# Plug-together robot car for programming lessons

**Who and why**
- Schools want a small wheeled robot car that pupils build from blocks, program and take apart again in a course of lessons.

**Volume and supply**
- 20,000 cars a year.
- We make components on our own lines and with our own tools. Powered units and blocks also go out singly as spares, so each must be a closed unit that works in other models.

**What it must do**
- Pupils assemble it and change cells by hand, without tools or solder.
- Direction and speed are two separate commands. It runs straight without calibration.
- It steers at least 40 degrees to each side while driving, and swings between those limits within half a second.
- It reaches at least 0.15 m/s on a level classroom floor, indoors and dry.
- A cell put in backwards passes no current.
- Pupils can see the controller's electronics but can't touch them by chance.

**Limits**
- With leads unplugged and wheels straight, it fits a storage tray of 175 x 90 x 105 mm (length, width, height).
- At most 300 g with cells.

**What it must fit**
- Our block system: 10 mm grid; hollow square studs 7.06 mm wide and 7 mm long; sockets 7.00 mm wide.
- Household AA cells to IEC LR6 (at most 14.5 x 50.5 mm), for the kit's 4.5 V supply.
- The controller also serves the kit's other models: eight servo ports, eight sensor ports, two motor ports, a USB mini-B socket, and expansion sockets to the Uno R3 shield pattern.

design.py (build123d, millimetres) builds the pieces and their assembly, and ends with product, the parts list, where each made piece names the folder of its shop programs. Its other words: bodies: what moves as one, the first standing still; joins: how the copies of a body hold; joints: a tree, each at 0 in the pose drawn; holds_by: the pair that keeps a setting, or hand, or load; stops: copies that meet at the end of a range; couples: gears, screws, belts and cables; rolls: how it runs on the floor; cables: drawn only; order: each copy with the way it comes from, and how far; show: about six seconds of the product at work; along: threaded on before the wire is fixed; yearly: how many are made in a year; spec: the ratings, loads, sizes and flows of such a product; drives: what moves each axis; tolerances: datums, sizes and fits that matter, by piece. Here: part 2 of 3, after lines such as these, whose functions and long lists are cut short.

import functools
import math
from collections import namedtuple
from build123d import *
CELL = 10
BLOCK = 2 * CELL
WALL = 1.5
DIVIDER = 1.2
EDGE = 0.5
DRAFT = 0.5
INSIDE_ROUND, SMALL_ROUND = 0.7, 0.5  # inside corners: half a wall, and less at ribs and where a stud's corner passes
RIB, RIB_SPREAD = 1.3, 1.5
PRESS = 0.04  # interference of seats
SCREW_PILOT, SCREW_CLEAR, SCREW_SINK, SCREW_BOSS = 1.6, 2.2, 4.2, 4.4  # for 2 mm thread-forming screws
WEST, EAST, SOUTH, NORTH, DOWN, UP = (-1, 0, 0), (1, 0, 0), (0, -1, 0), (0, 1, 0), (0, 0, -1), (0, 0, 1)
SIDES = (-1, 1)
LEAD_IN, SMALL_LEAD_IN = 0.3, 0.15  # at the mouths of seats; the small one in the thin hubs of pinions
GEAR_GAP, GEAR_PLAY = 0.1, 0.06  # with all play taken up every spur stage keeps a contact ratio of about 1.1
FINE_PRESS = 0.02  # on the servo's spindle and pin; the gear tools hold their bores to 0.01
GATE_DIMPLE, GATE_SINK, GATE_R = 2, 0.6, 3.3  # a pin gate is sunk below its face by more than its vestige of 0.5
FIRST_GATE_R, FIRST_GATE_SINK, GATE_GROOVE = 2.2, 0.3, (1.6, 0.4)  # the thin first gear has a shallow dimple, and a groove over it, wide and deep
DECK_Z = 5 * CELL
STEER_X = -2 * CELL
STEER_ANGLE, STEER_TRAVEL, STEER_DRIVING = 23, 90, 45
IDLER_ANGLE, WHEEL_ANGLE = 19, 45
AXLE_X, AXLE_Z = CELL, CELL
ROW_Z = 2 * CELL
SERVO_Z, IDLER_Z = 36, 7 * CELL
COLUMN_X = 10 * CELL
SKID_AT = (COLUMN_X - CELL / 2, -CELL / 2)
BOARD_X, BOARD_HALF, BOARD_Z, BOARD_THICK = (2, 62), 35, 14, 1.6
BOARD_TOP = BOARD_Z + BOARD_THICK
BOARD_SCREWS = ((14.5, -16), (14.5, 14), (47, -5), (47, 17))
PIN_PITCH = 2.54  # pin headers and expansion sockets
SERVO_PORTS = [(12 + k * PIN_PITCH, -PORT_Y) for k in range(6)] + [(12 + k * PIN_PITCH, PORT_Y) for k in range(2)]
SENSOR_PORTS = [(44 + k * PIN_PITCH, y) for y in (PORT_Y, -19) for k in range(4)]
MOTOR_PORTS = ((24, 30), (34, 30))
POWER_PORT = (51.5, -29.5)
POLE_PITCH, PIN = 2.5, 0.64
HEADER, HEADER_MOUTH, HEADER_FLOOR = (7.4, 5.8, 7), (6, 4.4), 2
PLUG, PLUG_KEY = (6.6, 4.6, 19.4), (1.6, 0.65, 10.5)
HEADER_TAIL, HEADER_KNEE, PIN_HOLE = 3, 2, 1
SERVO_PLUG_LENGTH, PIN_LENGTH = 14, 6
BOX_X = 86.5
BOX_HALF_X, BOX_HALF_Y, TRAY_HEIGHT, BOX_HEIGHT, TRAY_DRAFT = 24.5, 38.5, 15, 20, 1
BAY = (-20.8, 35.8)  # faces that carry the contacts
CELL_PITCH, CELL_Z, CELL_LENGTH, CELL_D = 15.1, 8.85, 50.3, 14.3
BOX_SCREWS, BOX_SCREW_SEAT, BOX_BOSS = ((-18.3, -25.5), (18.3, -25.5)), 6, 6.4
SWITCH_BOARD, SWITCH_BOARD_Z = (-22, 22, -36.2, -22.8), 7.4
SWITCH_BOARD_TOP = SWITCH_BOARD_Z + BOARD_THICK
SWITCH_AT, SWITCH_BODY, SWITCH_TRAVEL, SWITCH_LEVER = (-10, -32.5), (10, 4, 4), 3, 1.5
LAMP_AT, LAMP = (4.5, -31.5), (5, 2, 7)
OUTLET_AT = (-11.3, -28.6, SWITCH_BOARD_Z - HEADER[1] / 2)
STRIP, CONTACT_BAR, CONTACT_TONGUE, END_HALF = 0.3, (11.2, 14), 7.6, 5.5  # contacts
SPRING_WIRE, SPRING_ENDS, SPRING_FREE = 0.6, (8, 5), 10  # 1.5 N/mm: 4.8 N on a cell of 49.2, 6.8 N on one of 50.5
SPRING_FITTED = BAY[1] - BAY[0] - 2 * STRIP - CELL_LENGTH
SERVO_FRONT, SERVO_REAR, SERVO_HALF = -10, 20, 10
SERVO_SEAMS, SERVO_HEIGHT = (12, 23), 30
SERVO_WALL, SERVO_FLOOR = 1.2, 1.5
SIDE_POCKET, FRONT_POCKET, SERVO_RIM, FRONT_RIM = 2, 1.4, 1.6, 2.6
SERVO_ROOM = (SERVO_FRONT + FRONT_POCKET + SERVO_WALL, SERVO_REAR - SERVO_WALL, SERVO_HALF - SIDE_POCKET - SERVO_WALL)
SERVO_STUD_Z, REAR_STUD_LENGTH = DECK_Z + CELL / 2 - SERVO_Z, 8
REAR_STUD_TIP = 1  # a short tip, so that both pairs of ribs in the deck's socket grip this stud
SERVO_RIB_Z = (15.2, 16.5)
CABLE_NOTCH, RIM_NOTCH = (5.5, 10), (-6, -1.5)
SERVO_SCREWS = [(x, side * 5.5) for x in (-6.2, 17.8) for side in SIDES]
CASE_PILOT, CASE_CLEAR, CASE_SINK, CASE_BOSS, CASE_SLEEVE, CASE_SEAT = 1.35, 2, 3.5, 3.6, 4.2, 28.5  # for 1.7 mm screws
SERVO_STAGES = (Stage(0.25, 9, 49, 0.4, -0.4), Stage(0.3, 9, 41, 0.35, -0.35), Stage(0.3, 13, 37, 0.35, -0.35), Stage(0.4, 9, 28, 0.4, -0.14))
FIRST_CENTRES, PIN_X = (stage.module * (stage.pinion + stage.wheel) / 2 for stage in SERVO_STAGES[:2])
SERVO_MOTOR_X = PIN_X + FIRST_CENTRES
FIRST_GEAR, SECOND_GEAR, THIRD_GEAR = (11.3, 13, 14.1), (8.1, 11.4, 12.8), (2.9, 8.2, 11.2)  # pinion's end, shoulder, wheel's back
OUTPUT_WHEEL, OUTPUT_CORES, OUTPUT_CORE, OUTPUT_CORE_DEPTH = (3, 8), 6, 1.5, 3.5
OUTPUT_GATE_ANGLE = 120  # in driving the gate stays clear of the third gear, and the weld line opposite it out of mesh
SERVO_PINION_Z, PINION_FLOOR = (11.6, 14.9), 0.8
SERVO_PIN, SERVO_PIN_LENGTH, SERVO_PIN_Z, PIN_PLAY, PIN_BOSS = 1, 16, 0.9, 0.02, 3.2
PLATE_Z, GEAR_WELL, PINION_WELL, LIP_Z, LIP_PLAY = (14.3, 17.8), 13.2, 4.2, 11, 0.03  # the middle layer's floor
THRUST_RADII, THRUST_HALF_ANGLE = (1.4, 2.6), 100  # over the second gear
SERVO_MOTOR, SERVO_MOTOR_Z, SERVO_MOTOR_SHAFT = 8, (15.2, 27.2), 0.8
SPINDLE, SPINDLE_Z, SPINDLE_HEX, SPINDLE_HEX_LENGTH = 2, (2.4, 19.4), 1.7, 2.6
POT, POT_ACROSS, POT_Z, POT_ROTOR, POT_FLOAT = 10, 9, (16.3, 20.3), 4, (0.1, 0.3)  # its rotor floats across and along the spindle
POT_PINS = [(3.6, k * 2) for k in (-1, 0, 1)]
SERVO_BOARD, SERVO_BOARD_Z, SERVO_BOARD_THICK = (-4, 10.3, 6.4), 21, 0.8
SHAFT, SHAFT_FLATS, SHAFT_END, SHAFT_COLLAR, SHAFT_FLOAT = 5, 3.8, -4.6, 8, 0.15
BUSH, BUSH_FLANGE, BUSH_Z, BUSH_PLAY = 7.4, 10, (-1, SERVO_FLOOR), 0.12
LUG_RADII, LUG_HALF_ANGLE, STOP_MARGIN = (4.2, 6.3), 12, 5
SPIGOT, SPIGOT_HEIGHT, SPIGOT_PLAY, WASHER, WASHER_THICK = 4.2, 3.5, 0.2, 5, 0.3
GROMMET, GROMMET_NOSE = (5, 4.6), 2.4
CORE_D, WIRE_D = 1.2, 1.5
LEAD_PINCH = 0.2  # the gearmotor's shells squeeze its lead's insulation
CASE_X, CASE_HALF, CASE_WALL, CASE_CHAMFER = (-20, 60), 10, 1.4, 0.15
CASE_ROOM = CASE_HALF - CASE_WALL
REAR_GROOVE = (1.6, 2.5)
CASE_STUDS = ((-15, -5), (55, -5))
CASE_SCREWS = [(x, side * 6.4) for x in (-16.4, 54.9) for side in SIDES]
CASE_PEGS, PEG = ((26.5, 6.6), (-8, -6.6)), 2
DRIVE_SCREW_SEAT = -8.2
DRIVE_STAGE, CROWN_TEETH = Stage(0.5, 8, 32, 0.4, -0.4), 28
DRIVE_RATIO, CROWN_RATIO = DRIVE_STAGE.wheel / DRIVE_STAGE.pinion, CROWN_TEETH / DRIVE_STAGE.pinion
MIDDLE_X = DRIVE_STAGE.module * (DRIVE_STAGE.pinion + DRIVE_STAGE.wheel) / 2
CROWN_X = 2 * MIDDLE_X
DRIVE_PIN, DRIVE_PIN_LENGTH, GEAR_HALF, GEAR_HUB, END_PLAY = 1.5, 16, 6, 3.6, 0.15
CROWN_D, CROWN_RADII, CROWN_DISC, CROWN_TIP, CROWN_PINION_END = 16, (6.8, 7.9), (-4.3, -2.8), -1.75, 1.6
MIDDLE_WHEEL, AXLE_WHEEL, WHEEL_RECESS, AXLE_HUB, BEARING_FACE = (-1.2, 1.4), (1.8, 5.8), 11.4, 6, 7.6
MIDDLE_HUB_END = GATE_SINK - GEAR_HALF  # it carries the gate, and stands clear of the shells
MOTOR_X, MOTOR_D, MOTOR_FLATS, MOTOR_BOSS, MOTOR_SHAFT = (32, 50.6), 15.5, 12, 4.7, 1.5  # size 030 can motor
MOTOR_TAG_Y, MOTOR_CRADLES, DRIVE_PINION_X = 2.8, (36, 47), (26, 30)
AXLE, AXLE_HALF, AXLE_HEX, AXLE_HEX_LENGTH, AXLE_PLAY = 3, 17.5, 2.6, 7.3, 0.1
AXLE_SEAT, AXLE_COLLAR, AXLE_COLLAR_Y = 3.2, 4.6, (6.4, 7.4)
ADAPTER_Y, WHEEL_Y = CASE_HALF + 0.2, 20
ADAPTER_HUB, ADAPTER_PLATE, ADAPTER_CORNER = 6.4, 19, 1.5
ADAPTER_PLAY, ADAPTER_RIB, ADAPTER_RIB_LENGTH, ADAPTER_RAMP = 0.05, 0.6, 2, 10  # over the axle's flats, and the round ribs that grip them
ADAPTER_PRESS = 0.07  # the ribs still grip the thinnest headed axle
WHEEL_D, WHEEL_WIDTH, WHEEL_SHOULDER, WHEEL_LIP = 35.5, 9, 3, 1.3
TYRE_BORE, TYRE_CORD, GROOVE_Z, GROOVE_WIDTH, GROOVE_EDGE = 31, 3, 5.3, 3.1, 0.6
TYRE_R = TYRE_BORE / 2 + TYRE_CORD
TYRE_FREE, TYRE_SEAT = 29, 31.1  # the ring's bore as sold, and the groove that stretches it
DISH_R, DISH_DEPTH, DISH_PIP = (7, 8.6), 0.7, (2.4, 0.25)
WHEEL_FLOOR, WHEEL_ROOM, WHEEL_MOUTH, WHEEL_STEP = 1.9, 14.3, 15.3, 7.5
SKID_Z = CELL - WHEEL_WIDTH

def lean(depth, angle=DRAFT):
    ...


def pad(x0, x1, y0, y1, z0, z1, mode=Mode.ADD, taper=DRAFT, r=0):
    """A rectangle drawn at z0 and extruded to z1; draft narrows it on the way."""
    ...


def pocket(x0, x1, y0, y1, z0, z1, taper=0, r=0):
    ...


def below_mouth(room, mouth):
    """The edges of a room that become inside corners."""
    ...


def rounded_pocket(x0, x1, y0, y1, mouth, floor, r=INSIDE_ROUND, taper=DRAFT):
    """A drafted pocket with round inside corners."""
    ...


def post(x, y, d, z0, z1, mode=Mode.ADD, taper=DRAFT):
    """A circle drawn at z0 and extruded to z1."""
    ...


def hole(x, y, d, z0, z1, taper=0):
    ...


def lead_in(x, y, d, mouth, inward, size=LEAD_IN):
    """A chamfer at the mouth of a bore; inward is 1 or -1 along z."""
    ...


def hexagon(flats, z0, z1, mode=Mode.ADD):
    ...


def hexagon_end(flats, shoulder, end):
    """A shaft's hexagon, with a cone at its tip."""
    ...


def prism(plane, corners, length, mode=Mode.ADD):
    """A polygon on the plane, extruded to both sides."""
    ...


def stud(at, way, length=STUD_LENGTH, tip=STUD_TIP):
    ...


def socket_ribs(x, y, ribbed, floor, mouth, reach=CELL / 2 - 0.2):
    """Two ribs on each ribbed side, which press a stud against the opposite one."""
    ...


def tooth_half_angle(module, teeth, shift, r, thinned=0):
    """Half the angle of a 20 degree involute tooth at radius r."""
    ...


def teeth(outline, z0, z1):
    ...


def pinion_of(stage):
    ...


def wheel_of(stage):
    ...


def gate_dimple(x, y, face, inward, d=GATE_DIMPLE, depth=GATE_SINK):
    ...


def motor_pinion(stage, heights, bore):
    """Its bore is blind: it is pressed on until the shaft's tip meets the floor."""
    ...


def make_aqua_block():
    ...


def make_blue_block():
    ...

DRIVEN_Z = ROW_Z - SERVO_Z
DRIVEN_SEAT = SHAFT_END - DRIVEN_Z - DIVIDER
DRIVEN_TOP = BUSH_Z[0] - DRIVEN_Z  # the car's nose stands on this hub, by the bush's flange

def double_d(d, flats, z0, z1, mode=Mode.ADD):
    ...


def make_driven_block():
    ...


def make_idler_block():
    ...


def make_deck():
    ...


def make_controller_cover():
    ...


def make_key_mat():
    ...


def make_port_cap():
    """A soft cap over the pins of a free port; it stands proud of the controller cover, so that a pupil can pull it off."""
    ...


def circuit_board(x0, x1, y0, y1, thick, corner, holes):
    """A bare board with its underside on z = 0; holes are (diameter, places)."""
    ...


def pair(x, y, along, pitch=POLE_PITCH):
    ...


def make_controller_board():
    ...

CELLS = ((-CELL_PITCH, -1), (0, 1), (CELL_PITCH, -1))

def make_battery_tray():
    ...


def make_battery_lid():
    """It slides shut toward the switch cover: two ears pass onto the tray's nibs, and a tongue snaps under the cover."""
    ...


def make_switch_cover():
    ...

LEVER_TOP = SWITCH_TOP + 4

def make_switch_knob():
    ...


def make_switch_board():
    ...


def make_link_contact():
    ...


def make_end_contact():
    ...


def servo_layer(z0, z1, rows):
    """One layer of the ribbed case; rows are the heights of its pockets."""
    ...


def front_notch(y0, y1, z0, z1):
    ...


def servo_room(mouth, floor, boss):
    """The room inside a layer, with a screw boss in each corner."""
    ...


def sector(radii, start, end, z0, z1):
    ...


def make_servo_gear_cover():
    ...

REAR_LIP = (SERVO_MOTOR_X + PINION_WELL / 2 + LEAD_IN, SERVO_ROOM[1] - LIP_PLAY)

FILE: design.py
def make_servo_middle():
    low, high = SERVO_SEAMS
    x0, _, half = SERVO_ROOM
    with BuildPart() as middle:
        servo_layer(low, high, [(low, SERVO_RIB_Z[0]), (SERVO_RIB_Z[1], high - RIB)])
        # Studs stand on the pockets' floors, and on the plain rear face
        side_floor = SERVO_HALF - SIDE_POCKET
        for x, y, way in ((SERVO_FRONT + FRONT_POCKET, CELL / 2, WEST), (CELL / 2, -side_floor, SOUTH), (1.5 * CELL, side_floor, NORTH)):
            stud((x, y, SERVO_STUD_Z), way)
        stud((SERVO_REAR, -CELL / 2, SERVO_STUD_Z), EAST, REAR_STUD_LENGTH, REAR_STUD_TIP)
        # Lips that locate it in the gear cover, and wells for the gears
        side_face = half - LIP_PLAY
        pad(x0 + LIP_PLAY, -GEAR_WELL / 2 + 1, -3, 3, low, LIP_Z, taper=0)
        pad(*REAR_LIP, -3, 3, low, LIP_Z, taper=0)
        for side in SIDES:
            pad(PIN_X / 2 - 1, PIN_X / 2 + 1, side * (half - SERVO_WALL), side * side_face, low, LIP_Z, taper=0)
            pad(SERVO_MOTOR_X - 3, SERVO_MOTOR_X, side * (half - SERVO_WALL), side * side_face, low, LIP_Z, taper=0)
        for x in (0, PIN_X):
            hole(x, 0, GEAR_WELL, LIP_Z, PLATE_Z[0], DRAFT)
        pocket(PIN_X, SERVO_MOTOR_X, SERVO_WALL - half, half - SERVO_WALL, low, PLATE_Z[0], 1)
        sector(THRUST_RADII, 180 - THRUST_HALF_ANGLE, 180 + THRUST_HALF_ANGLE, SECOND_GEAR[2] + GEAR_GAP, PLATE_Z[0])
        # Groove in which the first gear's gate runs free
        wide, deep = GATE_GROOVE
        hole(PIN_X, 0, 2 * FIRST_GATE_R + wide, PLATE_Z[0], PLATE_Z[0] + deep, DRAFT)
        post(PIN_X, 0, 2 * FIRST_GATE_R - wide, PLATE_Z[0] + deep, PLATE_Z[0])
        # Floor with the spindle's bearing and the seats of pin, potentiometer and motor
        servo_room(high, PLATE_Z[1], CASE_SLEEVE)
        for x, d, depth in ((0, SPINDLE + GEAR_PLAY, POT_Z[0]), (PIN_X, SERVO_PIN + PIN_PLAY, SERVO_PIN_Z + SERVO_PIN_LENGTH + LEAD_IN)):
            hole(x, 0, d, PLATE_Z[0], depth)
            lead_in(x, 0, d, PLATE_Z[0], 1)
        double_d(POT - PRESS, POT_ACROSS - PRESS, PLATE_Z[1], POT_Z[0], Mode.SUBTRACT)
        # The motor's collar is joined fully to the rear sleeves and wall
        sleeve_x, sleeve_y = SERVO_SCREWS[-1]
        post(SERVO_MOTOR_X, 0, SERVO_MOTOR + 2 * SERVO_WALL, PLATE_Z[1], SERVO_BOARD_Z)
        pad(sleeve_x, SERVO_ROOM[1] + EDGE, -sleeve_y, sleeve_y, PLATE_Z[1], SERVO_BOARD_Z)
        # The motor's seat is drafted: it leads the can in, and grips it at the floor
        hole(SERVO_MOTOR_X, 0, SERVO_MOTOR - 1.5 * PRESS + 2 * lean(high - SERVO_MOTOR_Z[0]), high, SERVO_MOTOR_Z[0], DRAFT)
        hole(SERVO_MOTOR_X, 0, PINION_WELL, low, SERVO_MOTOR_Z[0])
        for side in SIDES:
            pad(CELL / 2, CELL / 2 + RIB, side * (half - 1.4), side * (half + EDGE), PLATE_Z[1], SERVO_BOARD_Z)
        for x, y in SERVO_SCREWS:
            hole(x, y, CASE_CLEAR, high, low, DRAFT)
    return middle.part


CAP_CEILING = SERVO_HEIGHT - SERVO_FLOOR


def make_servo_cap():
    low, half = SERVO_SEAMS[1], SERVO_ROOM[2]
    with BuildPart() as cap:
        servo_layer(low, SERVO_HEIGHT, [(low, SERVO_HEIGHT - SERVO_RIM)])
        front_notch(-RIB, RIB, low, SERVO_HEIGHT - SERVO_RIM)
        front_notch(*RIM_NOTCH, SERVO_HEIGHT - SERVO_RIM, SERVO_HEIGHT)
        servo_room(low, CAP_CEILING, CASE_SLEEVE)
        # Three ribs and the rear wall steady the top of the motor; the side ribs run into the rear sleeves
        steady = SERVO_MOTOR_Z[1] - WALL
        pad(SERVO_MOTOR_X, SERVO_MOTOR_X + 2 * RIB, -half - EDGE, half + EDGE, CAP_CEILING, steady, taper=0)
        pad(SERVO_MOTOR_X - SERVO_MOTOR / 2 - SERVO_WALL, SERVO_MOTOR_X, -RIB / 2, RIB / 2, CAP_CEILING, steady, taper=0)
        hole(SERVO_MOTOR_X, 0, SERVO_MOTOR + 2 * lean(CAP_CEILING - low), low, CAP_CEILING, DRAFT)
        pocket(SERVO_FRONT, SERVO_ROOM[0] + 0.1, -GROMMET[0] / 2 + 0.6, GROMMET[0] / 2 - 0.6, low, low + GROMMET[1] - 1.8)
        # Spigot for the idler block; pads that locate the cap and hold board and motor down
        post(0, 0, SPIGOT, SERVO_HEIGHT, SERVO_HEIGHT + SPIGOT_HEIGHT)
        post(0, 0, SPIGOT, CAP_CEILING, CAP_CEILING - 1)
        hole(0, 0, SCREW_PILOT, SERVO_HEIGHT + SPIGOT_HEIGHT, CAP_CEILING - 1)
        for side in SIDES:
            pad(CELL / 2 - 1, CELL / 2 + 2, side * (half - 1.3), side * (half - 0.05), CAP_CEILING, SERVO_BOARD_Z + SERVO_BOARD_THICK)
            pad(CELL / 2 - 1, CELL / 2 + 2, side * (half - EDGE), side * (half + EDGE), CAP_CEILING, low)
        post(SERVO_MOTOR_X, 0, 2.2, CAP_CEILING, SERVO_MOTOR_Z[1] + 0.05, taper=0)
        for x, y in SERVO_SCREWS:
            hole(x, y, CASE_CLEAR, low, SERVO_HEIGHT, DRAFT)
            hole(x, y, CASE_SINK, SERVO_HEIGHT, CASE_SEAT)
            if x > 0:
                pocket(x, SERVO_REAR, y - CASE_SINK / 2, y + CASE_SINK / 2, SERVO_HEIGHT, CASE_SEAT)
    return cap.part


def make_output_bush():
    with BuildPart() as bush:
        post(0, 0, BUSH_FLANGE, BUSH_Z[0], 0, taper=0)
        post(0, 0, BUSH, 0, BUSH_Z[1], taper=0)
        chamfer(bush.edges().group_by(Axis.Z)[-1], LEAD_IN)
        hole(0, 0, SHAFT + BUSH_PLAY, *BUSH_Z)
    return bush.part


def servo_gear(number, heights, shaft, gate_r=GATE_R, gate_sink=GATE_SINK):
    """The wheel of one stage on the pinion of the next."""
    end, shoulder, back = heights
    with BuildPart() as gear:
        teeth(wheel_of(SERVO_STAGES[number]), shoulder, back)
        teeth(pinion_of(SERVO_STAGES[number + 1]), end, shoulder)
        hole(0, 0, shaft + GEAR_PLAY, end, back)
        lead_in(0, 0, shaft + GEAR_PLAY, end, 1, SMALL_LEAD_IN)
        gate_dimple(gate_r, 0, back, -1, depth=gate_sink)
    return gear.part


def make_first_gear():
    return servo_gear(0, FIRST_GEAR, SERVO_PIN, FIRST_GATE_R, FIRST_GATE_SINK)


def make_second_gear():
    return servo_gear(1, SECOND_GEAR, SPINDLE)


def make_third_gear():
    return servo_gear(2, THIRD_GEAR, SERVO_PIN)


def make_servo_pinion():
    return motor_pinion(SERVO_STAGES[0], SERVO_PINION_Z, SERVO_MOTOR_SHAFT - PRESS)


OUTPUT_GATE, *OUTPUT_CORE_PLACES = [(place.position.X, place.position.Y) for place in PolarLocations(GATE_R, OUTPUT_CORES, OUTPUT_GATE_ANGLE).locations]


def make_output_gear():
    """Its collar is wider than the bush, so a lifted car hangs on the case and the bush stays shut in."""
    collar, hub_top, top = BUSH_Z[1] + SHAFT_FLOAT, DRIVEN_TOP + DRIVEN_Z, OUTPUT_WHEEL[1]
    with BuildPart() as gear:
        teeth(wheel_of(SERVO_STAGES[3]), *OUTPUT_WHEEL)
        post(0, 0, SHAFT_COLLAR, OUTPUT_WHEEL[0], collar, taper=0)
        post(0, 0, SHAFT, collar, hub_top, taper=0)
        double_d(SHAFT, SHAFT_FLATS, hub_top, SHAFT_END)
        chamfer(gear.edges().group_by(Axis.Z)[0], LEAD_IN)
        sector((SHAFT / 2, LUG_RADII[1]), 180 - LUG_HALF_ANGLE, 180 + LUG_HALF_ANGLE, collar, OUTPUT_WHEEL[0])
        hole(0, 0, SCREW_PILOT, SHAFT_END, SPINDLE_Z[0] - DIVIDER)
        # The spindle is pressed down to the floor of a seat that ends in a hexagon
        hole(0, 0, SPINDLE - FINE_PRESS, top, SPINDLE_Z[0] + SPINDLE_HEX_LENGTH - 0.2)
        hexagon(SPINDLE_HEX - FINE_PRESS, top, SPINDLE_Z[0], Mode.SUBTRACT)
        lead_in(0, 0, SPINDLE - FINE_PRESS, top, -1, SMALL_LEAD_IN)
        # The wheel is cored to spokes; the gate takes the place of one core
        for x, y in OUTPUT_CORE_PLACES:
            hole(x, y, OUTPUT_CORE, top, top - OUTPUT_CORE_DEPTH, DRAFT)
        gate_dimple(*OUTPUT_GATE, top, -1)
    return gear.part


SPINDLE_HALF = (SPINDLE_Z[1] - SPINDLE_Z[0]) / 2


def make_output_spindle():
    """The steering shaft's upper journal: it runs in the middle layer's floor, and only turns the potentiometer."""
    shank = SPINDLE_HALF - SPINDLE_HEX_LENGTH
    with BuildPart() as spindle:
        post(0, 0, SPINDLE, -shank, shank, taper=0)
        for side in SIDES:
            hexagon_end(SPINDLE_HEX, side * shank, side * SPINDLE_HALF)
    return spindle.part


def make_servo_board():
    x0, x1, half = SERVO_BOARD
    return circuit_board(x0, x1, -half, half, SERVO_BOARD_THICK, 1, [(PIN_HOLE, POT_PINS)])


# ==== Gearmotor

def cross_bore(x, d, y0, y1):
    """Half seat for a shaft that lies across the case, in the seam."""
    with BuildSketch(Plane((x, y0, 0), z_dir=NORTH)) as seat:
        Circle(d / 2)
    extrude(seat.sketch, y1 - y0, mode=Mode.SUBTRACT)


CASE_END = CASE_X[1] - REAR_GROOVE[0] - CASE_WALL


def gearmotor_shell(way):
    """What both shells have; way is 1 for the upper and -1 for the lower."""
    skin, floor, into_wall = way * CASE_HALF, way * CASE_ROOM, CASE_ROOM + EDGE
    with BuildPart() as outside:
        pad(*CASE_X, -CASE_HALF, CASE_HALF, 0, skin, r=EDGE + 0.2)
        fillet(outside.faces().sort_by(Axis.Z)[-1 if way > 0 else 0].edges(), EDGE)
        chamfer(outside.faces().sort_by(Axis.Z)[0 if way > 0 else -1].edges(), CASE_CHAMFER)
    add(outside.part)
    pocket(CASE_X[1] - REAR_GROOVE[0], CASE_X[1], -CASE_HALF, CASE_HALF, 0, way * REAR_GROOVE[1])
    # Bearing pads, motor cradle and bosses
    rounded_pocket(CASE_X[0] + CASE_WALL, CASE_END, -CASE_ROOM, CASE_ROOM, 0, floor)
    for side in SIDES:
        pad(-3, 3, side * BEARING_FACE, side * into_wall, floor, 0)
        for x in (MIDDLE_X, CROWN_X):
            pad(x - 2, x + 2, side * (GEAR_HALF + END_PLAY), side * into_wall, floor, 0)
    # A rib beside the middle gear's rim sets its end play
    pad(MIDDLE_X - RIB / 2, MIDDLE_X + RIB / 2, -into_wall, MIDDLE_WHEEL[0] - END_PLAY, floor, way * WHEEL_RECESS / 2)
    for x, y in CASE_SCREWS:
        out_x, out_y = math.copysign(1, x), math.copysign(1, y)
        pad(x - out_x * 2.2, x + out_x * 2.7, y - out_y * 2.2, out_y * into_wall, floor, 0)
    for x, y in CASE_PEGS:
        half = PEG / 2 + (0.2 if way > 0 else RIB)
        pad(x - half, x + half, y - math.copysign(half, y), math.copysign(into_wall, y), floor, 0)
    pad(MOTOR_X[0] - WALL, MOTOR_X[0] - 0.05, -into_wall, into_wall, floor, 0)
    for x in MOTOR_CRADLES:
        pad(x - RIB / 2, x + RIB / 2, -into_wall, into_wall, floor, way * 2)
    pad(MOTOR_X[1] + 0.05, MOTOR_X[1] + WALL, -3, 3, floor, way * 3.5)
    add(motor_can(-PRESS / 2), mode=Mode.SUBTRACT)
    cross_bore(0, AXLE + AXLE_PLAY, -CASE_HALF, CASE_HALF)
    for x in (MIDDLE_X, CROWN_X):
        cross_bore(x, DRIVE_PIN - PRESS / 2, -DRIVE_PIN_LENGTH / 2 - 0.2, DRIVE_PIN_LENGTH / 2 + 0.2)
    with BuildSketch(Plane.YZ.offset(CASE_END - EDGE)) as grip:
        SlotOverall(2 * WIRE_D + LEAD_PINCH, WIRE_D - LEAD_PINCH)
    extrude(grip.sketch, CASE_WALL + 1, mode=Mode.SUBTRACT)


def make_upper_shell():
    with BuildPart() as shell:
        gearmotor_shell(1)
        for x, y in CASE_STUDS:
            stud((x, y, CASE_HALF), UP)
        for x, y in CASE_SCREWS:
            hole(x, y, SCREW_PILOT + 0.05, 0, 7, DRAFT)
        for x, y in CASE_PEGS:
            post(x, y, PEG, 0, -2, taper=3)
    return shell.part


def make_lower_shell():
    with BuildPart() as shell:
        gearmotor_shell(-1)
        for x, y in CASE_SCREWS:
            out_x, out_y = math.copysign(1, x), math.copysign(1, y)
            pad(x - out_x * 3.2, x + out_x * 2.7, y - out_y * 3.3, out_y * (CASE_ROOM + EDGE), -CASE_ROOM, DRIVE_SCREW_SEAT + 1.3, taper=0)
            hole(x, y, SCREW_SINK, -CASE_HALF, DRIVE_SCREW_SEAT)
            hole(x, y, SCREW_CLEAR + 0.1, 0, DRIVE_SCREW_SEAT, DRAFT)
        for x, y in CASE_PEGS:
            hole(x, y, PEG + 0.1, 0, -CASE_ROOM, DRAFT)
    return shell.part


def make_drive_pinion():
    return motor_pinion(DRIVE_STAGE, DRIVE_PINION_X, MOTOR_SHAFT - PRESS)


def crown_section(r):
    """At each radius a crown tooth is the rack that the motor's pinion rolls on."""
    rolling, (module, pinion, _, shift, _) = r / CROWN_RATIO, DRIVE_STAGE
    slope = math.tan(math.acos(module * pinion / 2 * math.cos(math.radians(20)) / rolling))
    half = math.pi * r / CROWN_TEETH - rolling * tooth_half_angle(module, pinion, shift, rolling) - 0.06
    tip, root = half - (rolling + CROWN_TIP) * slope, min(half - (rolling + CROWN_DISC[1]) * slope, math.pi * r / CROWN_TEETH - 0.12)
    with BuildSketch(Plane.YZ.offset(r)) as section:
        Polygon((-root, CROWN_DISC[1]), (root, CROWN_DISC[1]), (tip, CROWN_TIP), (-tip, CROWN_TIP), align=None)
    return section.sketch


def make_crown_gear():
    with BuildPart() as tooth:
        loft([crown_section(r) for r in CROWN_RADII], ruled=True)
    with BuildPart() as gear:
        post(0, 0, CROWN_D, *CROWN_DISC, taper=0)
        with PolarLocations(0, CROWN_TEETH):
            add(tooth.part)
        post(0, 0, GEAR_HUB, CROWN_DISC[0], -GEAR_HALF, taper=0)
        teeth(pinion_of(DRIVE_STAGE), CROWN_DISC[1], CROWN_PINION_END)
        post(0, 0, GEAR_HUB - 0.6, CROWN_PINION_END, GEAR_HALF)
        hole(0, 0, DRIVE_PIN + GEAR_PLAY, -GEAR_HALF, GEAR_HALF)
        lead_in(0, 0, DRIVE_PIN + GEAR_PLAY, GEAR_HALF, -1, SMALL_LEAD_IN)
    return gear.part


HUB_GATE_R, AXLE_GATE_R = (GEAR_HUB + DRIVE_PIN) / 4, (AXLE_HUB + WHEEL_RECESS) / 4


def make_middle_gear():
    with BuildPart() as gear:
        teeth(wheel_of(DRIVE_STAGE), *MIDDLE_WHEEL)
        hole(0, 0, WHEEL_RECESS, MIDDLE_WHEEL[0], 0)
        teeth(pinion_of(DRIVE_STAGE), MIDDLE_WHEEL[1], GEAR_HALF)
        post(0, 0, GEAR_HUB, 0, MIDDLE_HUB_END)
        hole(0, 0, DRIVE_PIN + GEAR_PLAY, -GEAR_HALF, GEAR_HALF)
        lead_in(0, 0, DRIVE_PIN + GEAR_PLAY, GEAR_HALF, -1, SMALL_LEAD_IN)
    return gear.part


def make_axle_gear():
    low, high = AXLE_WHEEL
    with BuildPart() as gear:
        teeth(wheel_of(DRIVE_STAGE), low, high)
        hole(0, 0, WHEEL_RECESS, high, low + 2)
        post(0, 0, AXLE_HUB, low + 2, AXLE_COLLAR_Y[0])
        hole(0, 0, AXLE_SEAT - 2 * PRESS, low, AXLE_COLLAR_Y[0])
        lead_in(0, 0, AXLE_SEAT - 2 * PRESS, AXLE_COLLAR_Y[0], -1)
        gate_dimple(AXLE_GATE_R, 0, low, 1)
    return gear.part


def make_axle():
    """Its gear slips over the shank, and is pressed along a knurled seat up to the collar."""
    shank = AXLE_HALF - AXLE_HEX_LENGTH
    with BuildPart() as axle:
        post(0, 0, AXLE, -shank, shank, taper=0)
        post(0, 0, AXLE_SEAT, AXLE_WHEEL[0] + LEAD_IN, AXLE_COLLAR_Y[0], taper=0)
        post(0, 0, AXLE_SEAT, AXLE_WHEEL[0] + LEAD_IN, AXLE_WHEEL[0], taper=20)
        post(0, 0, AXLE_COLLAR, *AXLE_COLLAR_Y, taper=0)
        for side in SIDES:
            hexagon_end(AXLE_HEX - 0.01, side * shank, side * AXLE_HALF)
    return axle.part


ADAPTER_LENGTH = WHEEL_Y - ADAPTER_Y


def make_wheel_adapter():
    back, half = ADAPTER_LENGTH - WALL, ADAPTER_PLATE / 2
    with BuildPart() as adapter:
        pad(-half, half, -half, half, back, ADAPTER_LENGTH, taper=0, r=ADAPTER_CORNER)
        post(0, 0, ADAPTER_HUB, back, 0)
        with BuildPart(mode=Mode.PRIVATE) as gussets:
            pad(-half - 2, half + 2, -half - 2, half + 2, back, ADAPTER_LENGTH, taper=0)
            pad(-half - 2, half + 2, -0.75, 0.75, back, 1)
            pad(-0.75, 0.75, -half - 2, half + 2, back, 1)
            post(0, 0, ADAPTER_HUB, back, 1)
            fillet([edge for edge in gussets.edges().filter_by_position(Axis.Z, 2, back + EDGE) if math.hypot(edge.center().X, edge.center().Y) < half], SMALL_ROUND)
            with Locations((0, 0, 1)):
                Cone(ADAPTER_HUB / 2 - 0.2, half + 1.8, back - 1, align=(Align.CENTER, Align.CENTER, Align.MIN), mode=Mode.INTERSECT)
        add(gussets.part, rotation=(0, 0, 45))
        stud((0, 0, ADAPTER_LENGTH), UP)
        # Slips over the axle's hexagon, whose tip stops on the floor; three ramped ribs grip it, so it goes on and off by hand
        floor = AXLE_HALF - ADAPTER_Y
        ramp = floor - ADAPTER_RIB_LENGTH
        hexagon(AXLE_HEX + ADAPTER_PLAY, 0, floor, Mode.SUBTRACT)
        for place in PolarLocations((AXLE_HEX - ADAPTER_PRESS + ADAPTER_RIB) / 2, 3, 90).locations:
            x, y, _ = place.position
            post(x, y, ADAPTER_RIB, floor, ramp, taper=0)
            post(x, y, ADAPTER_RIB, ramp, ramp - EDGE, taper=ADAPTER_RAMP)
        lead_in(0, 0, AXLE_HEX - 0.2, 0, 1, 2 * LEAD_IN)
    return adapter.part


def wheel_room():
    """The wheel's hollow side, before its ribs go in."""
    step = WHEEL_STEP
    with BuildPart() as room:
        with BuildSketch(Plane.XZ):
            Polygon((0, WHEEL_FLOOR), (WHEEL_ROOM - lean(step), WHEEL_FLOOR), (WHEEL_ROOM, step - EDGE), (WHEEL_MOUTH, step + EDGE), (WHEEL_MOUTH, WHEEL_WIDTH), (0, WHEEL_WIDTH), align=None)
        revolve(axis=Axis.Z)
    return room.part


def make_wheel():
    rim, seat = WHEEL_D / 2, TYRE_SEAT / 2
    low, high = GROOVE_Z - GROOVE_WIDTH / 2, GROOVE_Z + GROOVE_WIDTH / 2
    with BuildPart() as ribs:
        half, long = DIVIDER / 2 + lean(WHEEL_WIDTH - WHEEL_FLOOR), WHEEL_MOUTH + 1
        for line in (-CELL / 2, CELL / 2):
            pad(-long, long, line - half, line + half, WHEEL_FLOOR, WHEEL_WIDTH)
            pad(line - half, line + half, -long, long, WHEEL_FLOOR, WHEEL_WIDTH)
    # A socket in the middle and one on each side of it
    around = (WEST, EAST, SOUTH, NORTH)
    grips = socket_ribs(0, 0, around, WHEEL_FLOOR, WHEEL_WIDTH)
    for way in around:
        x, y = way[0] * CELL, way[1] * CELL
        grips += socket_ribs(x, y, [side for side in around if side != way], WHEEL_FLOOR, WHEEL_WIDTH)
        grips += socket_ribs(x, y, [way], WHEEL_FLOOR, WHEEL_WIDTH, WHEEL_MOUTH + EDGE - CELL)
    with BuildPart() as room:
        add(wheel_room())
        add(ribs.part, mode=Mode.SUBTRACT)
        fillet([edge for edge in below_mouth(room, WHEEL_WIDTH) if edge.geom_type != GeomType.CIRCLE or edge.center().Z < WHEEL_FLOOR + EDGE], INSIDE_ROUND)
        add(grips, mode=Mode.SUBTRACT)
    with BuildPart() as wheel:
        with BuildSketch(Plane.XZ) as section:
            Polygon((0, DISH_DEPTH), (DISH_R[0], DISH_DEPTH), (DISH_R[1], 0), (rim, 0), (rim, low), (seat, low), (seat, high), (rim, high), (rim, WHEEL_WIDTH), (0, WHEEL_WIDTH), align=None)
            for x, y, r in ((rim, 0, WHEEL_SHOULDER), (rim, WHEEL_WIDTH, WHEEL_LIP), (DISH_R[0], DISH_DEPTH, 2), (DISH_R[1], 0, 1),
                            *((rim, y, GROOVE_EDGE) for y in (low, high)), *((seat, y, TYRE_CORD / 2) for y in (low, high))):
                fillet(section.vertices().sort_by_distance((x, y, 0))[0], r)
        revolve(axis=Axis.Z)
        add(room.part, mode=Mode.SUBTRACT)
        hole(0, 0, DISH_PIP[0], DISH_DEPTH, DISH_DEPTH + DISH_PIP[1], 45)
    return wheel.part


# ==== Bought parts

@functools.cache
def make_screw(d, length):
    """Pan-head thread-forming screw with a cross recess."""
    head, high = 0.95 * d, 0.83 * d
    with BuildPart() as screw:
        with BuildSketch(Plane.XZ):
            Polygon((0, -length), (0.1 * d, -length), (d / 2, 0.8 * d - length), (d / 2, 0), (head, 0), (head, 0.58 * high), (0.68 * head, high), (0, high), align=None)
        revolve(axis=Axis.Z)
        pocket(-d / 2, d / 2, -0.12 * d, 0.12 * d, high, high / 2)
        pocket(-0.12 * d, 0.12 * d, -d / 2, d / 2, high, high / 2)
    return screw.part


def make_washer():
    with BuildPart() as washer:
        post(0, 0, WASHER, 0, WASHER_THICK, taper=0)
        hole(0, 0, SCREW_CLEAR, 0, WASHER_THICK)
    return washer.part


def make_pin(d, length):
    with BuildPart() as pin:
        post(0, 0, d, 0, length, taper=0)
        chamfer(pin.edges().filter_by(GeomType.CIRCLE), d / 10)
    return pin.part


def make_tyre():
    with BuildPart() as tyre:
        Torus(TYRE_R - TYRE_CORD / 2, TYRE_CORD / 2)
    return tyre.part


def make_cell():
    with BuildPart() as cell:
        post(0, 0, CELL_D, 0, CELL_LENGTH - 1.2, taper=0)
        chamfer(cell.edges().filter_by(GeomType.CIRCLE), 0.4)
        post(0, 0, 5.1, CELL_LENGTH - 1.2, CELL_LENGTH, taper=0)
    return cell.part


def make_cell_spring():
    base, tip = (d / 2 for d in SPRING_ENDS)
    with BuildPart() as spring:
        with BuildSketch(Plane.XZ):
            Polygon((base - SPRING_WIRE, 0), (base, 0), (tip, SPRING_FITTED), (tip - SPRING_WIRE, SPRING_FITTED), align=None)
        revolve(axis=Axis.Z)
    return spring.part


def make_servo_motor():
    low, high = SERVO_MOTOR_Z
    with BuildPart() as motor:
        post(0, 0, SERVO_MOTOR, low, high, taper=0)
        chamfer(motor.edges().filter_by(GeomType.CIRCLE), LEAD_IN)
        hole(0, 0, SERVO_MOTOR_SHAFT + 0.04, low, high - 1)
        for side in SIDES:
            pad(-0.5, 0.5, side * 2.2, side * 2.5, high, high + 1, taper=0)
    return motor.part


def motor_shaft(d, tip, tail):
    with BuildPart() as shaft:
        post(0, 0, d, tip, tail, taper=0)
        chamfer(shaft.edges().group_by(Axis.Z)[0], SMALL_LEAD_IN)
    return shaft.part


def make_servo_motor_shaft():
    return motor_shaft(SERVO_MOTOR_SHAFT, SERVO_PINION_Z[0] + PINION_FLOOR, SERVO_MOTOR_Z[1] - 1.05)

def make_potentiometer():
    low, high = POT_Z
    with BuildPart() as pot:
        double_d(POT, POT_ACROSS, low, high)
        chamfer(pot.edges().group_by(Axis.Z)[0], LEAD_IN)
        hole(0, 0, POT_ROTOR + 2 * POT_FLOAT[0], low, high - POT_FLOAT[1])
        for x, y in POT_PINS:
            post(x, y, 0.76, high, SERVO_BOARD_Z + SERVO_BOARD_THICK + 0.8, taper=0)
    return pot.part


def make_potentiometer_shaft():
    """The hollow rotor."""
    low, high = POT_Z[0] + POT_FLOAT[1], POT_Z[1] - 2 * POT_FLOAT[1]
    with BuildPart() as shaft:
        post(0, 0, POT_ROTOR, low, high, taper=0)
        hexagon(SPINDLE_HEX - FINE_PRESS, low, high, Mode.SUBTRACT)
        lead_in(0, 0, SPINDLE_HEX - 0.1, low, 1, EDGE)
    return shaft.part


LEAD_Z = SERVO_SEAMS[1] + 1.9


def make_grommet():
    wall, low, half = SERVO_FRONT + FRONT_POCKET, SERVO_SEAMS[1], GROMMET[0] / 2
    with BuildPart() as grommet:
        pad(wall - GROMMET_NOSE, wall, -half, half, low, low + GROMMET[1], taper=0, r=EDGE)
        pad(wall, SERVO_ROOM[0] + 0.1, 0.6 - half, half - 0.6, low, low + GROMMET[1] - 1.8, taper=0)
        pad(SERVO_ROOM[0] + 0.1, SERVO_ROOM[0] + 1, -half, half, low, low + GROMMET[1] - 1, taper=0)
        pocket(SERVO_FRONT - 2, 0, -1.5 * CORE_D + 0.3, 1.5 * CORE_D - 0.3, LEAD_Z - CORE_D / 2, LEAD_Z + CORE_D / 2)
    return grommet.part


def motor_can(grow=0):
    """The drive motor's outside: a round can with two flats and a bearing boss."""
    with BuildPart() as can:
        with BuildSketch(Plane.YZ.offset(MOTOR_X[0])):
            Circle(MOTOR_D / 2 + grow)
            Rectangle(2 * MOTOR_D, MOTOR_FLATS + 2 * grow, mode=Mode.INTERSECT)
        extrude(amount=MOTOR_X[1] - MOTOR_X[0])
        with BuildSketch(Plane.YZ.offset(MOTOR_X[0])):
            Circle(MOTOR_BOSS / 2 + grow)
        extrude(amount=-WALL - 0.1)
    return can.part


def make_drive_motor():
    with BuildPart() as motor:
        add(motor_can())
        with BuildSketch(Plane.YZ.offset(MOTOR_X[1] - 1)):
            Circle(MOTOR_SHAFT / 2 + 0.02)
        extrude(amount=-MOTOR_X[1], mode=Mode.SUBTRACT)
        for side in SIDES:
            pad(MOTOR_X[1], MOTOR_X[1] + 3, side * (MOTOR_TAG_Y - 0.15), side * (MOTOR_TAG_Y + 0.15), -0.8, 0.8, taper=0)
    return motor.part


def make_drive_motor_shaft():
    return motor_shaft(MOTOR_SHAFT, DRIVE_PINION_X[0] + PINION_FLOOR, MOTOR_X[1] - 1.05)


def make_capacitor():
    """A ceramic disc across the motor's tags."""
    x = MOTOR_X[1] + 2.6
    with BuildPart() as capacitor:
        with BuildSketch(Plane.YZ.offset(x - 0.8)):
            with Locations((0, 4.2)):
                Circle(2)
        extrude(amount=1.6)
        for side in SIDES:
            legs = [(side * 1.2, 3.6), (side * (MOTOR_TAG_Y - 0.55), 0.8), (side * (MOTOR_TAG_Y - 0.55), -0.6), (side * (MOTOR_TAG_Y - 0.15), -0.6), (side * (MOTOR_TAG_Y - 0.15), 0.9), (side * 1.6, 3.7)]
            prism(Plane.YZ.offset(x), legs, 0.5)
    return capacitor.part


def make_header(angled):
    """Shrouded two-pole header with a key slot; its pins go straight down, or to the side."""
    (x, y, high), (mouth_x, mouth_y) = HEADER, HEADER_MOUTH
    with BuildPart() as header:
        pad(-x / 2, x / 2, -y / 2, y / 2, 0, high, taper=0)
        pocket(-mouth_x / 2, mouth_x / 2, -mouth_y / 2, mouth_y / 2, high, HEADER_FLOOR)
        pocket(-PLUG_KEY[0] / 2 - 0.1, PLUG_KEY[0] / 2 + 0.1, 0, y / 2, high, HEADER_FLOOR)
        for at, _ in pair(0, 0, EAST):
            pad(at - PIN / 2, at + PIN / 2, -PIN / 2, PIN / 2, 0, -HEADER_KNEE - PIN / 2 if angled else -HEADER_TAIL, taper=0)
            if angled:
                pad(at - PIN / 2, at + PIN / 2, 0, y / 2 + HEADER_TAIL, -HEADER_KNEE - PIN / 2, PIN / 2 - HEADER_KNEE, taper=0)
    return header.part


def make_plug():
    (x, y, top), (nose_x, nose_y) = PLUG, (v + PRESS for v in HEADER_MOUTH)
    with BuildPart() as plug:
        pad(-x / 2, x / 2, -y / 2, y / 2, HEADER[2], top, taper=0, r=EDGE)
        pad(-nose_x / 2, nose_x / 2, -nose_y / 2, nose_y / 2, HEADER_FLOOR, HEADER[2], taper=0, r=0.3)
        pad(-PLUG_KEY[0] / 2, PLUG_KEY[0] / 2, 0, nose_y / 2 + PLUG_KEY[1], HEADER_FLOOR, PLUG_KEY[2] + 1, taper=0)
        for at, _ in pair(0, 0, EAST):
            pocket(at - 1, at + 1, -1.1, 1.1, top, top - 3)
    return plug.part


def make_pin_header():
    with BuildPart() as header:
        pad(-1.2, 1.2, -1.5 * PIN_PITCH, 1.5 * PIN_PITCH, 0, PIN_PITCH, taper=0)
        for k in (-1, 0, 1):
            pad(-PIN / 2, PIN / 2, k * PIN_PITCH - PIN / 2, k * PIN_PITCH + PIN / 2, -HEADER_TAIL, PIN_PITCH + PIN_LENGTH, taper=0)
    return header.part


def make_servo_plug():
    top, half = PIN_PITCH + SERVO_PLUG_LENGTH, (PIN - PRESS) / 2
    with BuildPart() as plug:
        pad(-PIN_PITCH / 2, PIN_PITCH / 2, -1.5 * PIN_PITCH - 0.1, 1.5 * PIN_PITCH + 0.1, PIN_PITCH, top, taper=0, r=0.2)
        for k in (-1, 0, 1):
            y = k * PIN_PITCH
            pocket(-half, half, y - half, y + half, PIN_PITCH, PIN_PITCH + PIN_LENGTH + EDGE)
            pocket(-0.85, 0.85, y - 0.85, y + 0.85, top, top - 3)
    return plug.part


def make_switch():
    x, y, high = SWITCH_BODY
    with BuildPart() as switch:
        pad(-x / 2, x / 2, -y / 2, y / 2, 0, high, taper=0)
        long, wide = (SWITCH_LEVER + SWITCH_TRAVEL) / 2, SWITCH_LEVER / 2 + 0.03
        pocket(-long, long, -wide, wide, high, 1)
        for k in (-1, 0, 1):
            pad(k * SWITCH_TRAVEL - 0.4, k * SWITCH_TRAVEL + 0.4, 0, y / 2 + 1.5, 0, 0.3, taper=0)
    return switch.part


def make_switch_lever():
    with BuildPart() as lever:
        pad(-SWITCH_LEVER / 2, SWITCH_LEVER / 2, -SWITCH_LEVER / 2, SWITCH_LEVER / 2, SWITCH_BOARD_TOP + 1, LEVER_TOP, taper=0)
    return lever.part


def make_lamp():
    x, y, high = LAMP
    top = BOX_HEIGHT - 0.1
    with BuildPart() as lamp:
        pad(-x / 2, x / 2, -y / 2, y / 2, top - high, top, taper=0, r=0.4)
        for at, _ in pair(0, 0, EAST, PIN_PITCH):
            pad(at - PIN / 2, at + PIN / 2, -PIN / 2, PIN / 2, SWITCH_BOARD_Z - 1, top - high, taper=0)
    return lamp.part


# ==== Where the units stand

SWIVEL = Pos(STEER_X, 0, 0) * Rot(0, 0, STEER_ANGLE)
AT_AXLE = SWIVEL * Pos(AXLE_X, 0, AXLE_Z)


def nose_up():
    """The angle at which the car stands on its two tyres and the skid's rear edge."""
    back = (AT_AXLE.inverse() * Pos(*SKID_AT, 0)).position.X + WHEEL_D / 2 - WHEEL_SHOULDER
    down = AXLE_Z - SKID_Z - WHEEL_SHOULDER
    return math.degrees(math.asin((TYRE_R - WHEEL_SHOULDER) / math.hypot(back, down)) - math.atan2(down, back))


CAR = Pos(0, 0, TYRE_R - AXLE_Z) * AT_AXLE * Rot(0, nose_up(), 0) * AT_AXLE.inverse()
DECK = CAR * Pos(0, 0, DECK_Z)
BOX = DECK * Pos(BOX_X, 0, BLOCK)
SERVO = CAR * Pos(STEER_X, 0, SERVO_Z)
OUTPUT = SERVO * Rot(0, 0, STEER_ANGLE)
IDLER = CAR * Pos(STEER_X, 0, IDLER_Z + CELL) * Rot(0, 0, IDLER_ANGLE + 90) * Rot(180, 0, 0)
ROW = CAR * SWIVEL * Pos(0, 0, ROW_Z)
DRIVE = CAR * AT_AXLE
ACROSS, ALONG, FLIP = Rot(-90, 0, 0), Rot(0, 90, 0), Rot(180, 0, 0)
AXLE_AT = DRIVE * ACROSS * Rot(0, 0, WHEEL_ANGLE)
ADAPTERS = [AXLE_AT * turn * Pos(0, 0, ADAPTER_Y) for turn in (FLIP, Pos())]
WHEELS = [place * Pos(0, 0, ADAPTER_LENGTH + WHEEL_WIDTH) * FLIP for place in ADAPTERS]
POWER_IN = DECK * Pos(*POWER_PORT, BOARD_TOP) * Rot(0, 0, -90)
MOTOR_OUT = DECK * Pos(*MOTOR_PORTS[0], BOARD_TOP)
SERVO_OUT = DECK * Pos(*SERVO_PORTS[0], BOARD_TOP)
FREE_PORTS = [DECK * Pos(x, y, BOARD_TOP) for x, y in SERVO_PORTS[1:] + SENSOR_PORTS]
OUTLET = BOX * Pos(*OUTLET_AT) * Rot(90, 0, 0)
KNOB_AT = BOX * Pos(SWITCH_AT[0] - SWITCH_TRAVEL / 2, SWITCH_AT[1], 0)
BAY_ENDS = [BOX * Pos(0, BAY[0], 0) * Rot(0, 0, 180) * Rot(90, 0, 0), BOX * Pos(0, BAY[1], 0) * Rot(90, 0, 0)]
END_CONTACTS = [end * Pos(-CELL_PITCH, 0, 0) for end in BAY_ENDS]
# Each spring stands on the contact at its cell's minus end, and points toward the plus end
SPRINGS = [BOX * Pos(x, BAY[points < 0] + points * STRIP, CELL_Z) * Rot(-90 * points, 0, 0) for x, points in CELLS]


def meshed(wheel_angle, toward, stage):
    """How a pinion is turned to mesh with a wheel; toward is the direction from the wheel to it."""
    return toward + 180 + (180 - stage.wheel * (wheel_angle - toward)) / stage.pinion


THIRD_ANGLE = meshed(STEER_ANGLE, 0, SERVO_STAGES[3])
SECOND_ANGLE = meshed(THIRD_ANGLE, 180, SERVO_STAGES[2])
FIRST_ANGLE = meshed(SECOND_ANGLE, 0, SERVO_STAGES[1])
SERVO_ROTOR = SERVO * Pos(SERVO_MOTOR_X, 0, 0) * Rot(0, 0, meshed(FIRST_ANGLE, 0, SERVO_STAGES[0]))
MIDDLE_ANGLE = meshed(WHEEL_ANGLE, 0, DRIVE_STAGE)
CROWN_ANGLE = meshed(MIDDLE_ANGLE, 0, DRIVE_STAGE)
DRIVE_ROTOR = DRIVE * ALONG * Rot(0, 0, 180 / DRIVE_STAGE.pinion - 90 + CROWN_RATIO * CROWN_ANGLE)

if __name__ == "__main__":
    blue, aqua, wheel, adapter, tyre = make_blue_block(), make_aqua_block(), make_wheel(), make_wheel_adapter(), make_tyre()
    link, end, cell, header, plug = make_link_contact(), make_end_contact(), make_cell(), make_header(False), make_plug()
    drive_pin, spring = make_pin(DRIVE_PIN, DRIVE_PIN_LENGTH), make_cell_spring()
    pin_header, port_cap = make_pin_header(), make_port_cap()
    assembly = Compound(children=[
        DECK * make_deck(),  # Deck-1
        DECK * Pos(0, 0, BOARD_Z) * make_controller_board(),  # Controller board-1
        *[DECK * Pos(x, y, BOARD_TOP) * make_screw(2, 6) for x, y in BOARD_SCREWS],  # Board screw
        POWER_IN * header,  # Power header-1
        MOTOR_OUT * header,  # Motor header-1
        SERVO_OUT * pin_header,  # Servo header-1
        *[place * pin_header for place in FREE_PORTS],  # Port header
        DECK * make_controller_cover(),  # Controller cover-1
        DECK * make_key_mat(),  # Key mat-1
        *[place * port_cap for place in FREE_PORTS],  # Port cap
        *[place * plug for place in (POWER_IN, MOTOR_OUT, OUTLET)],  # Plug
        SERVO_OUT * make_servo_plug(),  # Servo plug-1
        BOX * make_battery_tray(),  # Battery tray-1
        *[place * Pos(CELL_PITCH / 2, 0, 0) * link for place in BAY_ENDS],  # Link contact
        *[place * end for place in END_CONTACTS],  # End contact
        *[place * spring for place in SPRINGS],  # Cell spring
        *[place * Pos(0, 0, SPRING_FITTED) * cell for place in SPRINGS],  # Cell
        BOX * Pos(0, 0, SWITCH_BOARD_Z) * make_switch_board(),  # Switch board-1
        BOX * Pos(*SWITCH_AT, SWITCH_BOARD_TOP) * make_switch(),  # Switch-1
        KNOB_AT * make_switch_lever(),  # Switch lever-1
        KNOB_AT * make_switch_knob(),  # Switch knob-1
        BOX * Pos(*LAMP_AT, 0) * make_lamp(),  # Lamp-1
        OUTLET * make_header(True),  # Outlet header-1
        BOX * make_switch_cover(),  # Switch cover-1
        *[BOX * Pos(x, y, BOX_SCREW_SEAT) * FLIP * make_screw(2, 10) for x, y in BOX_SCREWS],  # Box screw
        BOX * make_battery_lid(),  # Battery lid-1
        SERVO * make_servo_middle(),  # Servo middle-1
        SERVO * make_servo_gear_cover(),  # Servo gear cover-1
        SERVO * make_servo_cap(),  # Servo cap-1
        *[SERVO * Pos(x, y, CASE_SEAT) * make_screw(1.7, 22) for x, y in SERVO_SCREWS],  # Servo screw
        SERVO * make_output_bush(),  # Output bush-1
        SERVO * Pos(SERVO_MOTOR_X, 0, 0) * make_servo_motor(),  # Servo motor-1
        SERVO_ROTOR * make_servo_motor_shaft(),  # Servo motor shaft-1
        SERVO_ROTOR * make_servo_pinion(),  # Servo pinion-1
        SERVO * Pos(PIN_X, 0, SERVO_PIN_Z) * make_pin(SERVO_PIN, SERVO_PIN_LENGTH),  # Servo pin-1
        SERVO * Pos(PIN_X, 0, 0) * Rot(0, 0, FIRST_ANGLE) * make_first_gear(),  # First gear-1
        SERVO * Rot(0, 0, SECOND_ANGLE) * make_second_gear(),  # Second gear-1
        SERVO * Pos(PIN_X, 0, 0) * Rot(0, 0, THIRD_ANGLE) * make_third_gear(),  # Third gear-1
        OUTPUT * make_output_gear(),  # Output gear-1
        OUTPUT * Pos(0, 0, SPINDLE_Z[0] + SPINDLE_HALF) * make_output_spindle(),  # Output spindle-1
        SERVO * make_potentiometer(),  # Potentiometer-1
        OUTPUT * make_potentiometer_shaft(),  # Potentiometer shaft-1
        SERVO * Pos(0, 0, SERVO_BOARD_Z) * make_servo_board(),  # Servo board-1
        SERVO * make_grommet(),  # Grommet-1
        IDLER * make_idler_block(),  # Idler block-1
        SERVO * Pos(0, 0, SERVO_HEIGHT + SPIGOT_HEIGHT) * make_washer(),  # Idler washer-1
        SERVO * Pos(0, 0, SERVO_HEIGHT + SPIGOT_HEIGHT + WASHER_THICK) * make_screw(2, 6),  # Block screw-1
        ROW * make_driven_block(),  # Driven block-1
        ROW * Pos(0, 0, DRIVEN_SEAT) * FLIP * make_screw(2, 6),  # Block screw-2
        ROW * Pos(BLOCK, 0, 0) * blue,  # Blue block-1
        *[ROW * Pos(k * BLOCK, 0, 0) * aqua for k in (2, 3)],  # Aqua block
        DRIVE * make_upper_shell(),  # Upper shell-1
        DRIVE * make_lower_shell(),  # Lower shell-1
        *[DRIVE * Pos(x, y, DRIVE_SCREW_SEAT) * FLIP * make_screw(2, 14) for x, y in CASE_SCREWS],  # Gearmotor screw
        DRIVE * make_drive_motor(),  # Drive motor-1
        DRIVE * make_capacitor(),  # Capacitor-1
        DRIVE_ROTOR * make_drive_motor_shaft(),  # Drive motor shaft-1
        DRIVE_ROTOR * make_drive_pinion(),  # Drive pinion-1
        *[DRIVE * Pos(x, -DRIVE_PIN_LENGTH / 2, 0) * ACROSS * drive_pin for x in (MIDDLE_X, CROWN_X)],  # Drive pin
        DRIVE * Pos(CROWN_X, 0, 0) * ACROSS * Rot(0, 0, CROWN_ANGLE) * make_crown_gear(),  # Crown gear-1
        DRIVE * Pos(MIDDLE_X, 0, 0) * ACROSS * Rot(0, 0, MIDDLE_ANGLE) * make_middle_gear(),  # Middle gear-1
        AXLE_AT * make_axle_gear(),  # Axle gear-1
        AXLE_AT * make_axle(),  # Axle-1
        *[place * adapter for place in ADAPTERS],  # Wheel adapter
        *[place * wheel for place in WHEELS],  # Wheel
        *[place * Pos(0, 0, GROOVE_Z) * tyre for place in WHEELS],  # Tyre
        CAR * Pos(COLUMN_X, 0, DECK_Z - CELL) * ALONG * aqua,  # Aqua block-3
        CAR * Pos(COLUMN_X, 0, DECK_Z - CELL - BLOCK) * ALONG * blue,  # Blue block-2
        CAR * Pos(*SKID_AT, SKID_Z) * wheel,  # Wheel-3
    ])


# ==== The product

def point(frame, x=0, y=0, z=0):
    return [round(v, 4) for v in (frame * Pos(x, y, z)).position]


def way_of(frame, way):
    return [round(v, 6) for v in (frame * Pos(*way)).position - frame.position]


def made(folder, material, finish, **more):
    return {"folder": folder, "material": material, "finish": finish, **more}


def bought(name, finish, material, grams):
    return {"bought": name, "finish": finish, "material": material, "grams": grams}


def hinge(name, on, moves, frame, way, at=(0, 0, 0), **more):
    return {"name": name, "type": "hinge", "on": on, "moves": moves, "at": point(frame, *at), "axis": way_of(frame, way), **more}


def put(copies, frame=None, way=None, travel=30, **more):
    step = {"put": [copies] if isinstance(copies, str) else copies, **more}
    return {**step, "from": way_of(frame, way), "travel": travel} if way else step


def copies(name, count):
    return [f"{name}-{k + 1}" for k in range(count)]


def wire(d, finish, *spots):
    """A smooth run through spots (body, frame, (x, y, z)[, direction in that frame])."""
    places = [Vector(point(spot[1], *spot[2])) for spot in spots]
    through = []
    for k, spot in enumerate(spots):
        legs = [(b - a).normalized() for a, b in zip(places[max(k - 1, 0):k + 1], places[max(k - 1, 0) + 1:k + 2])]
        heading = Vector(way_of(spot[1], spot[3])) if len(spot) > 3 else sum(legs, Vector())
        through.append([spot[0], [round(v, 3) for v in places[k]], [round(v, 4) for v in heading.normalized()]])
    return {"d": d, "finish": finish, "through": through}


def beside(route, k, pitch):
    """Core k of a flat lead; each point of its route comes with the direction across the lead."""
    return [(body, CAR, tuple(Vector(at) + Vector(across).normalized() * k * pitch)) for body, at, across in route]


GREY, BLACK, WHITE = "#c4c8cc plastic", "#3a3638 plastic", "#eeeef0 plastic"
RED_WIRE, BLACK_WIRE, GREY_WIRE = "#d8202e plastic", "#1c1a1c plastic", "#8c8a98 plastic"
PLUG_IN = PLUG[2] - 2.5

SERVO_ROUTE = [("chassis", at, across) for at, across in (
    ((-42, 0, 62.8), (0, 1, 0.3)), ((-55.5, -2, 63), (0, 1, 0.3)), ((-66, -6, 58.5), (0.3, 1, 0)), ((-70, -14, 48.8), (0.8, 0.6, 0)),
    ((-65.5, -19.5, 41), (0.6, 0.6, 0.4)), ((-55, -24.5, 37.6), (0.4, 0.9, 0.1)), ((-40.4, -28, 40.6), (0.5, 0.5, -0.7)), ((-28.5, -29, 52.5), (0.8, 0.3, -0.5)),
    ((-23.9, -29, 66), (0.4, 1, -0.1)), ((-18, -28.3, 75.5), NORTH), ((-8, -28, 82.8), NORTH), ((3, -28, 87.8), NORTH), ((9.5, -28, 86.3), NORTH))]
BATTERY_ROUTE = [("chassis", at, across) for at, across in (
    ((53, -33.5, 88.6), (-1, -0.6, -0.3)), ((56.7, -39, 85.9), (-1, -0.4, -0.4)), ((61.3, -43.5, 78.5), (-1, -0.2, -0.4)), ((65.6, -45.5, 70.3), (-1, 0, -0.3)),
    ((67, -43.5, 63.6), WEST), ((66.3, -37, 61.2), WEST), ((66, -28, 61.2), WEST), ((66, -21.5, 62), WEST), ((66.5, -18.5, 65), WEST), ((67, -22, 67.6), WEST),
    ((67.2, -30, 66.2), (-1, 0, 0.5)), ((67.8, -38, 63.6), (-0.3, 0, 1)), ((72, -43.5, 62), (0.2, 0.2, 1)), ((75.8, -49.5, 64.6), (0.8, 0.3, 0.5)),
    ((75.2, -53.5, 70.3), EAST), ((75.2, -51.8, 73.8), EAST))]
MOTOR_ROUTE = [("chassis", at, across) for at, across in (
    ((26, 31, 89.6), (1, -0.3, -0.4)), ((33.4, 35, 92), (0.5, -1, 0)), ((41.5, 40.5, 91.5), (0.7, -1, 0)), ((45.5, 46, 87.5), (1, -0.4, 0)), ((43, 49, 79), EAST),
    ((42, 50, 66), EAST), ((46, 49, 53), (1, 0, 0.5)),
    # A bight under the deck pays out for full steering lock
    ((56, 48, 45), (0.3, 0, 1)), ((74, 47, 43), UP), ((92, 43, 43), UP), ((101, 31, 44), UP), ((94, 20, 45), UP), ((78, 21, 45), UP), ((63, 30, 44), (0.2, 0.2, 1)),
    ((52.5, 38, 39), (0.8, 0.4, 0.4)))]
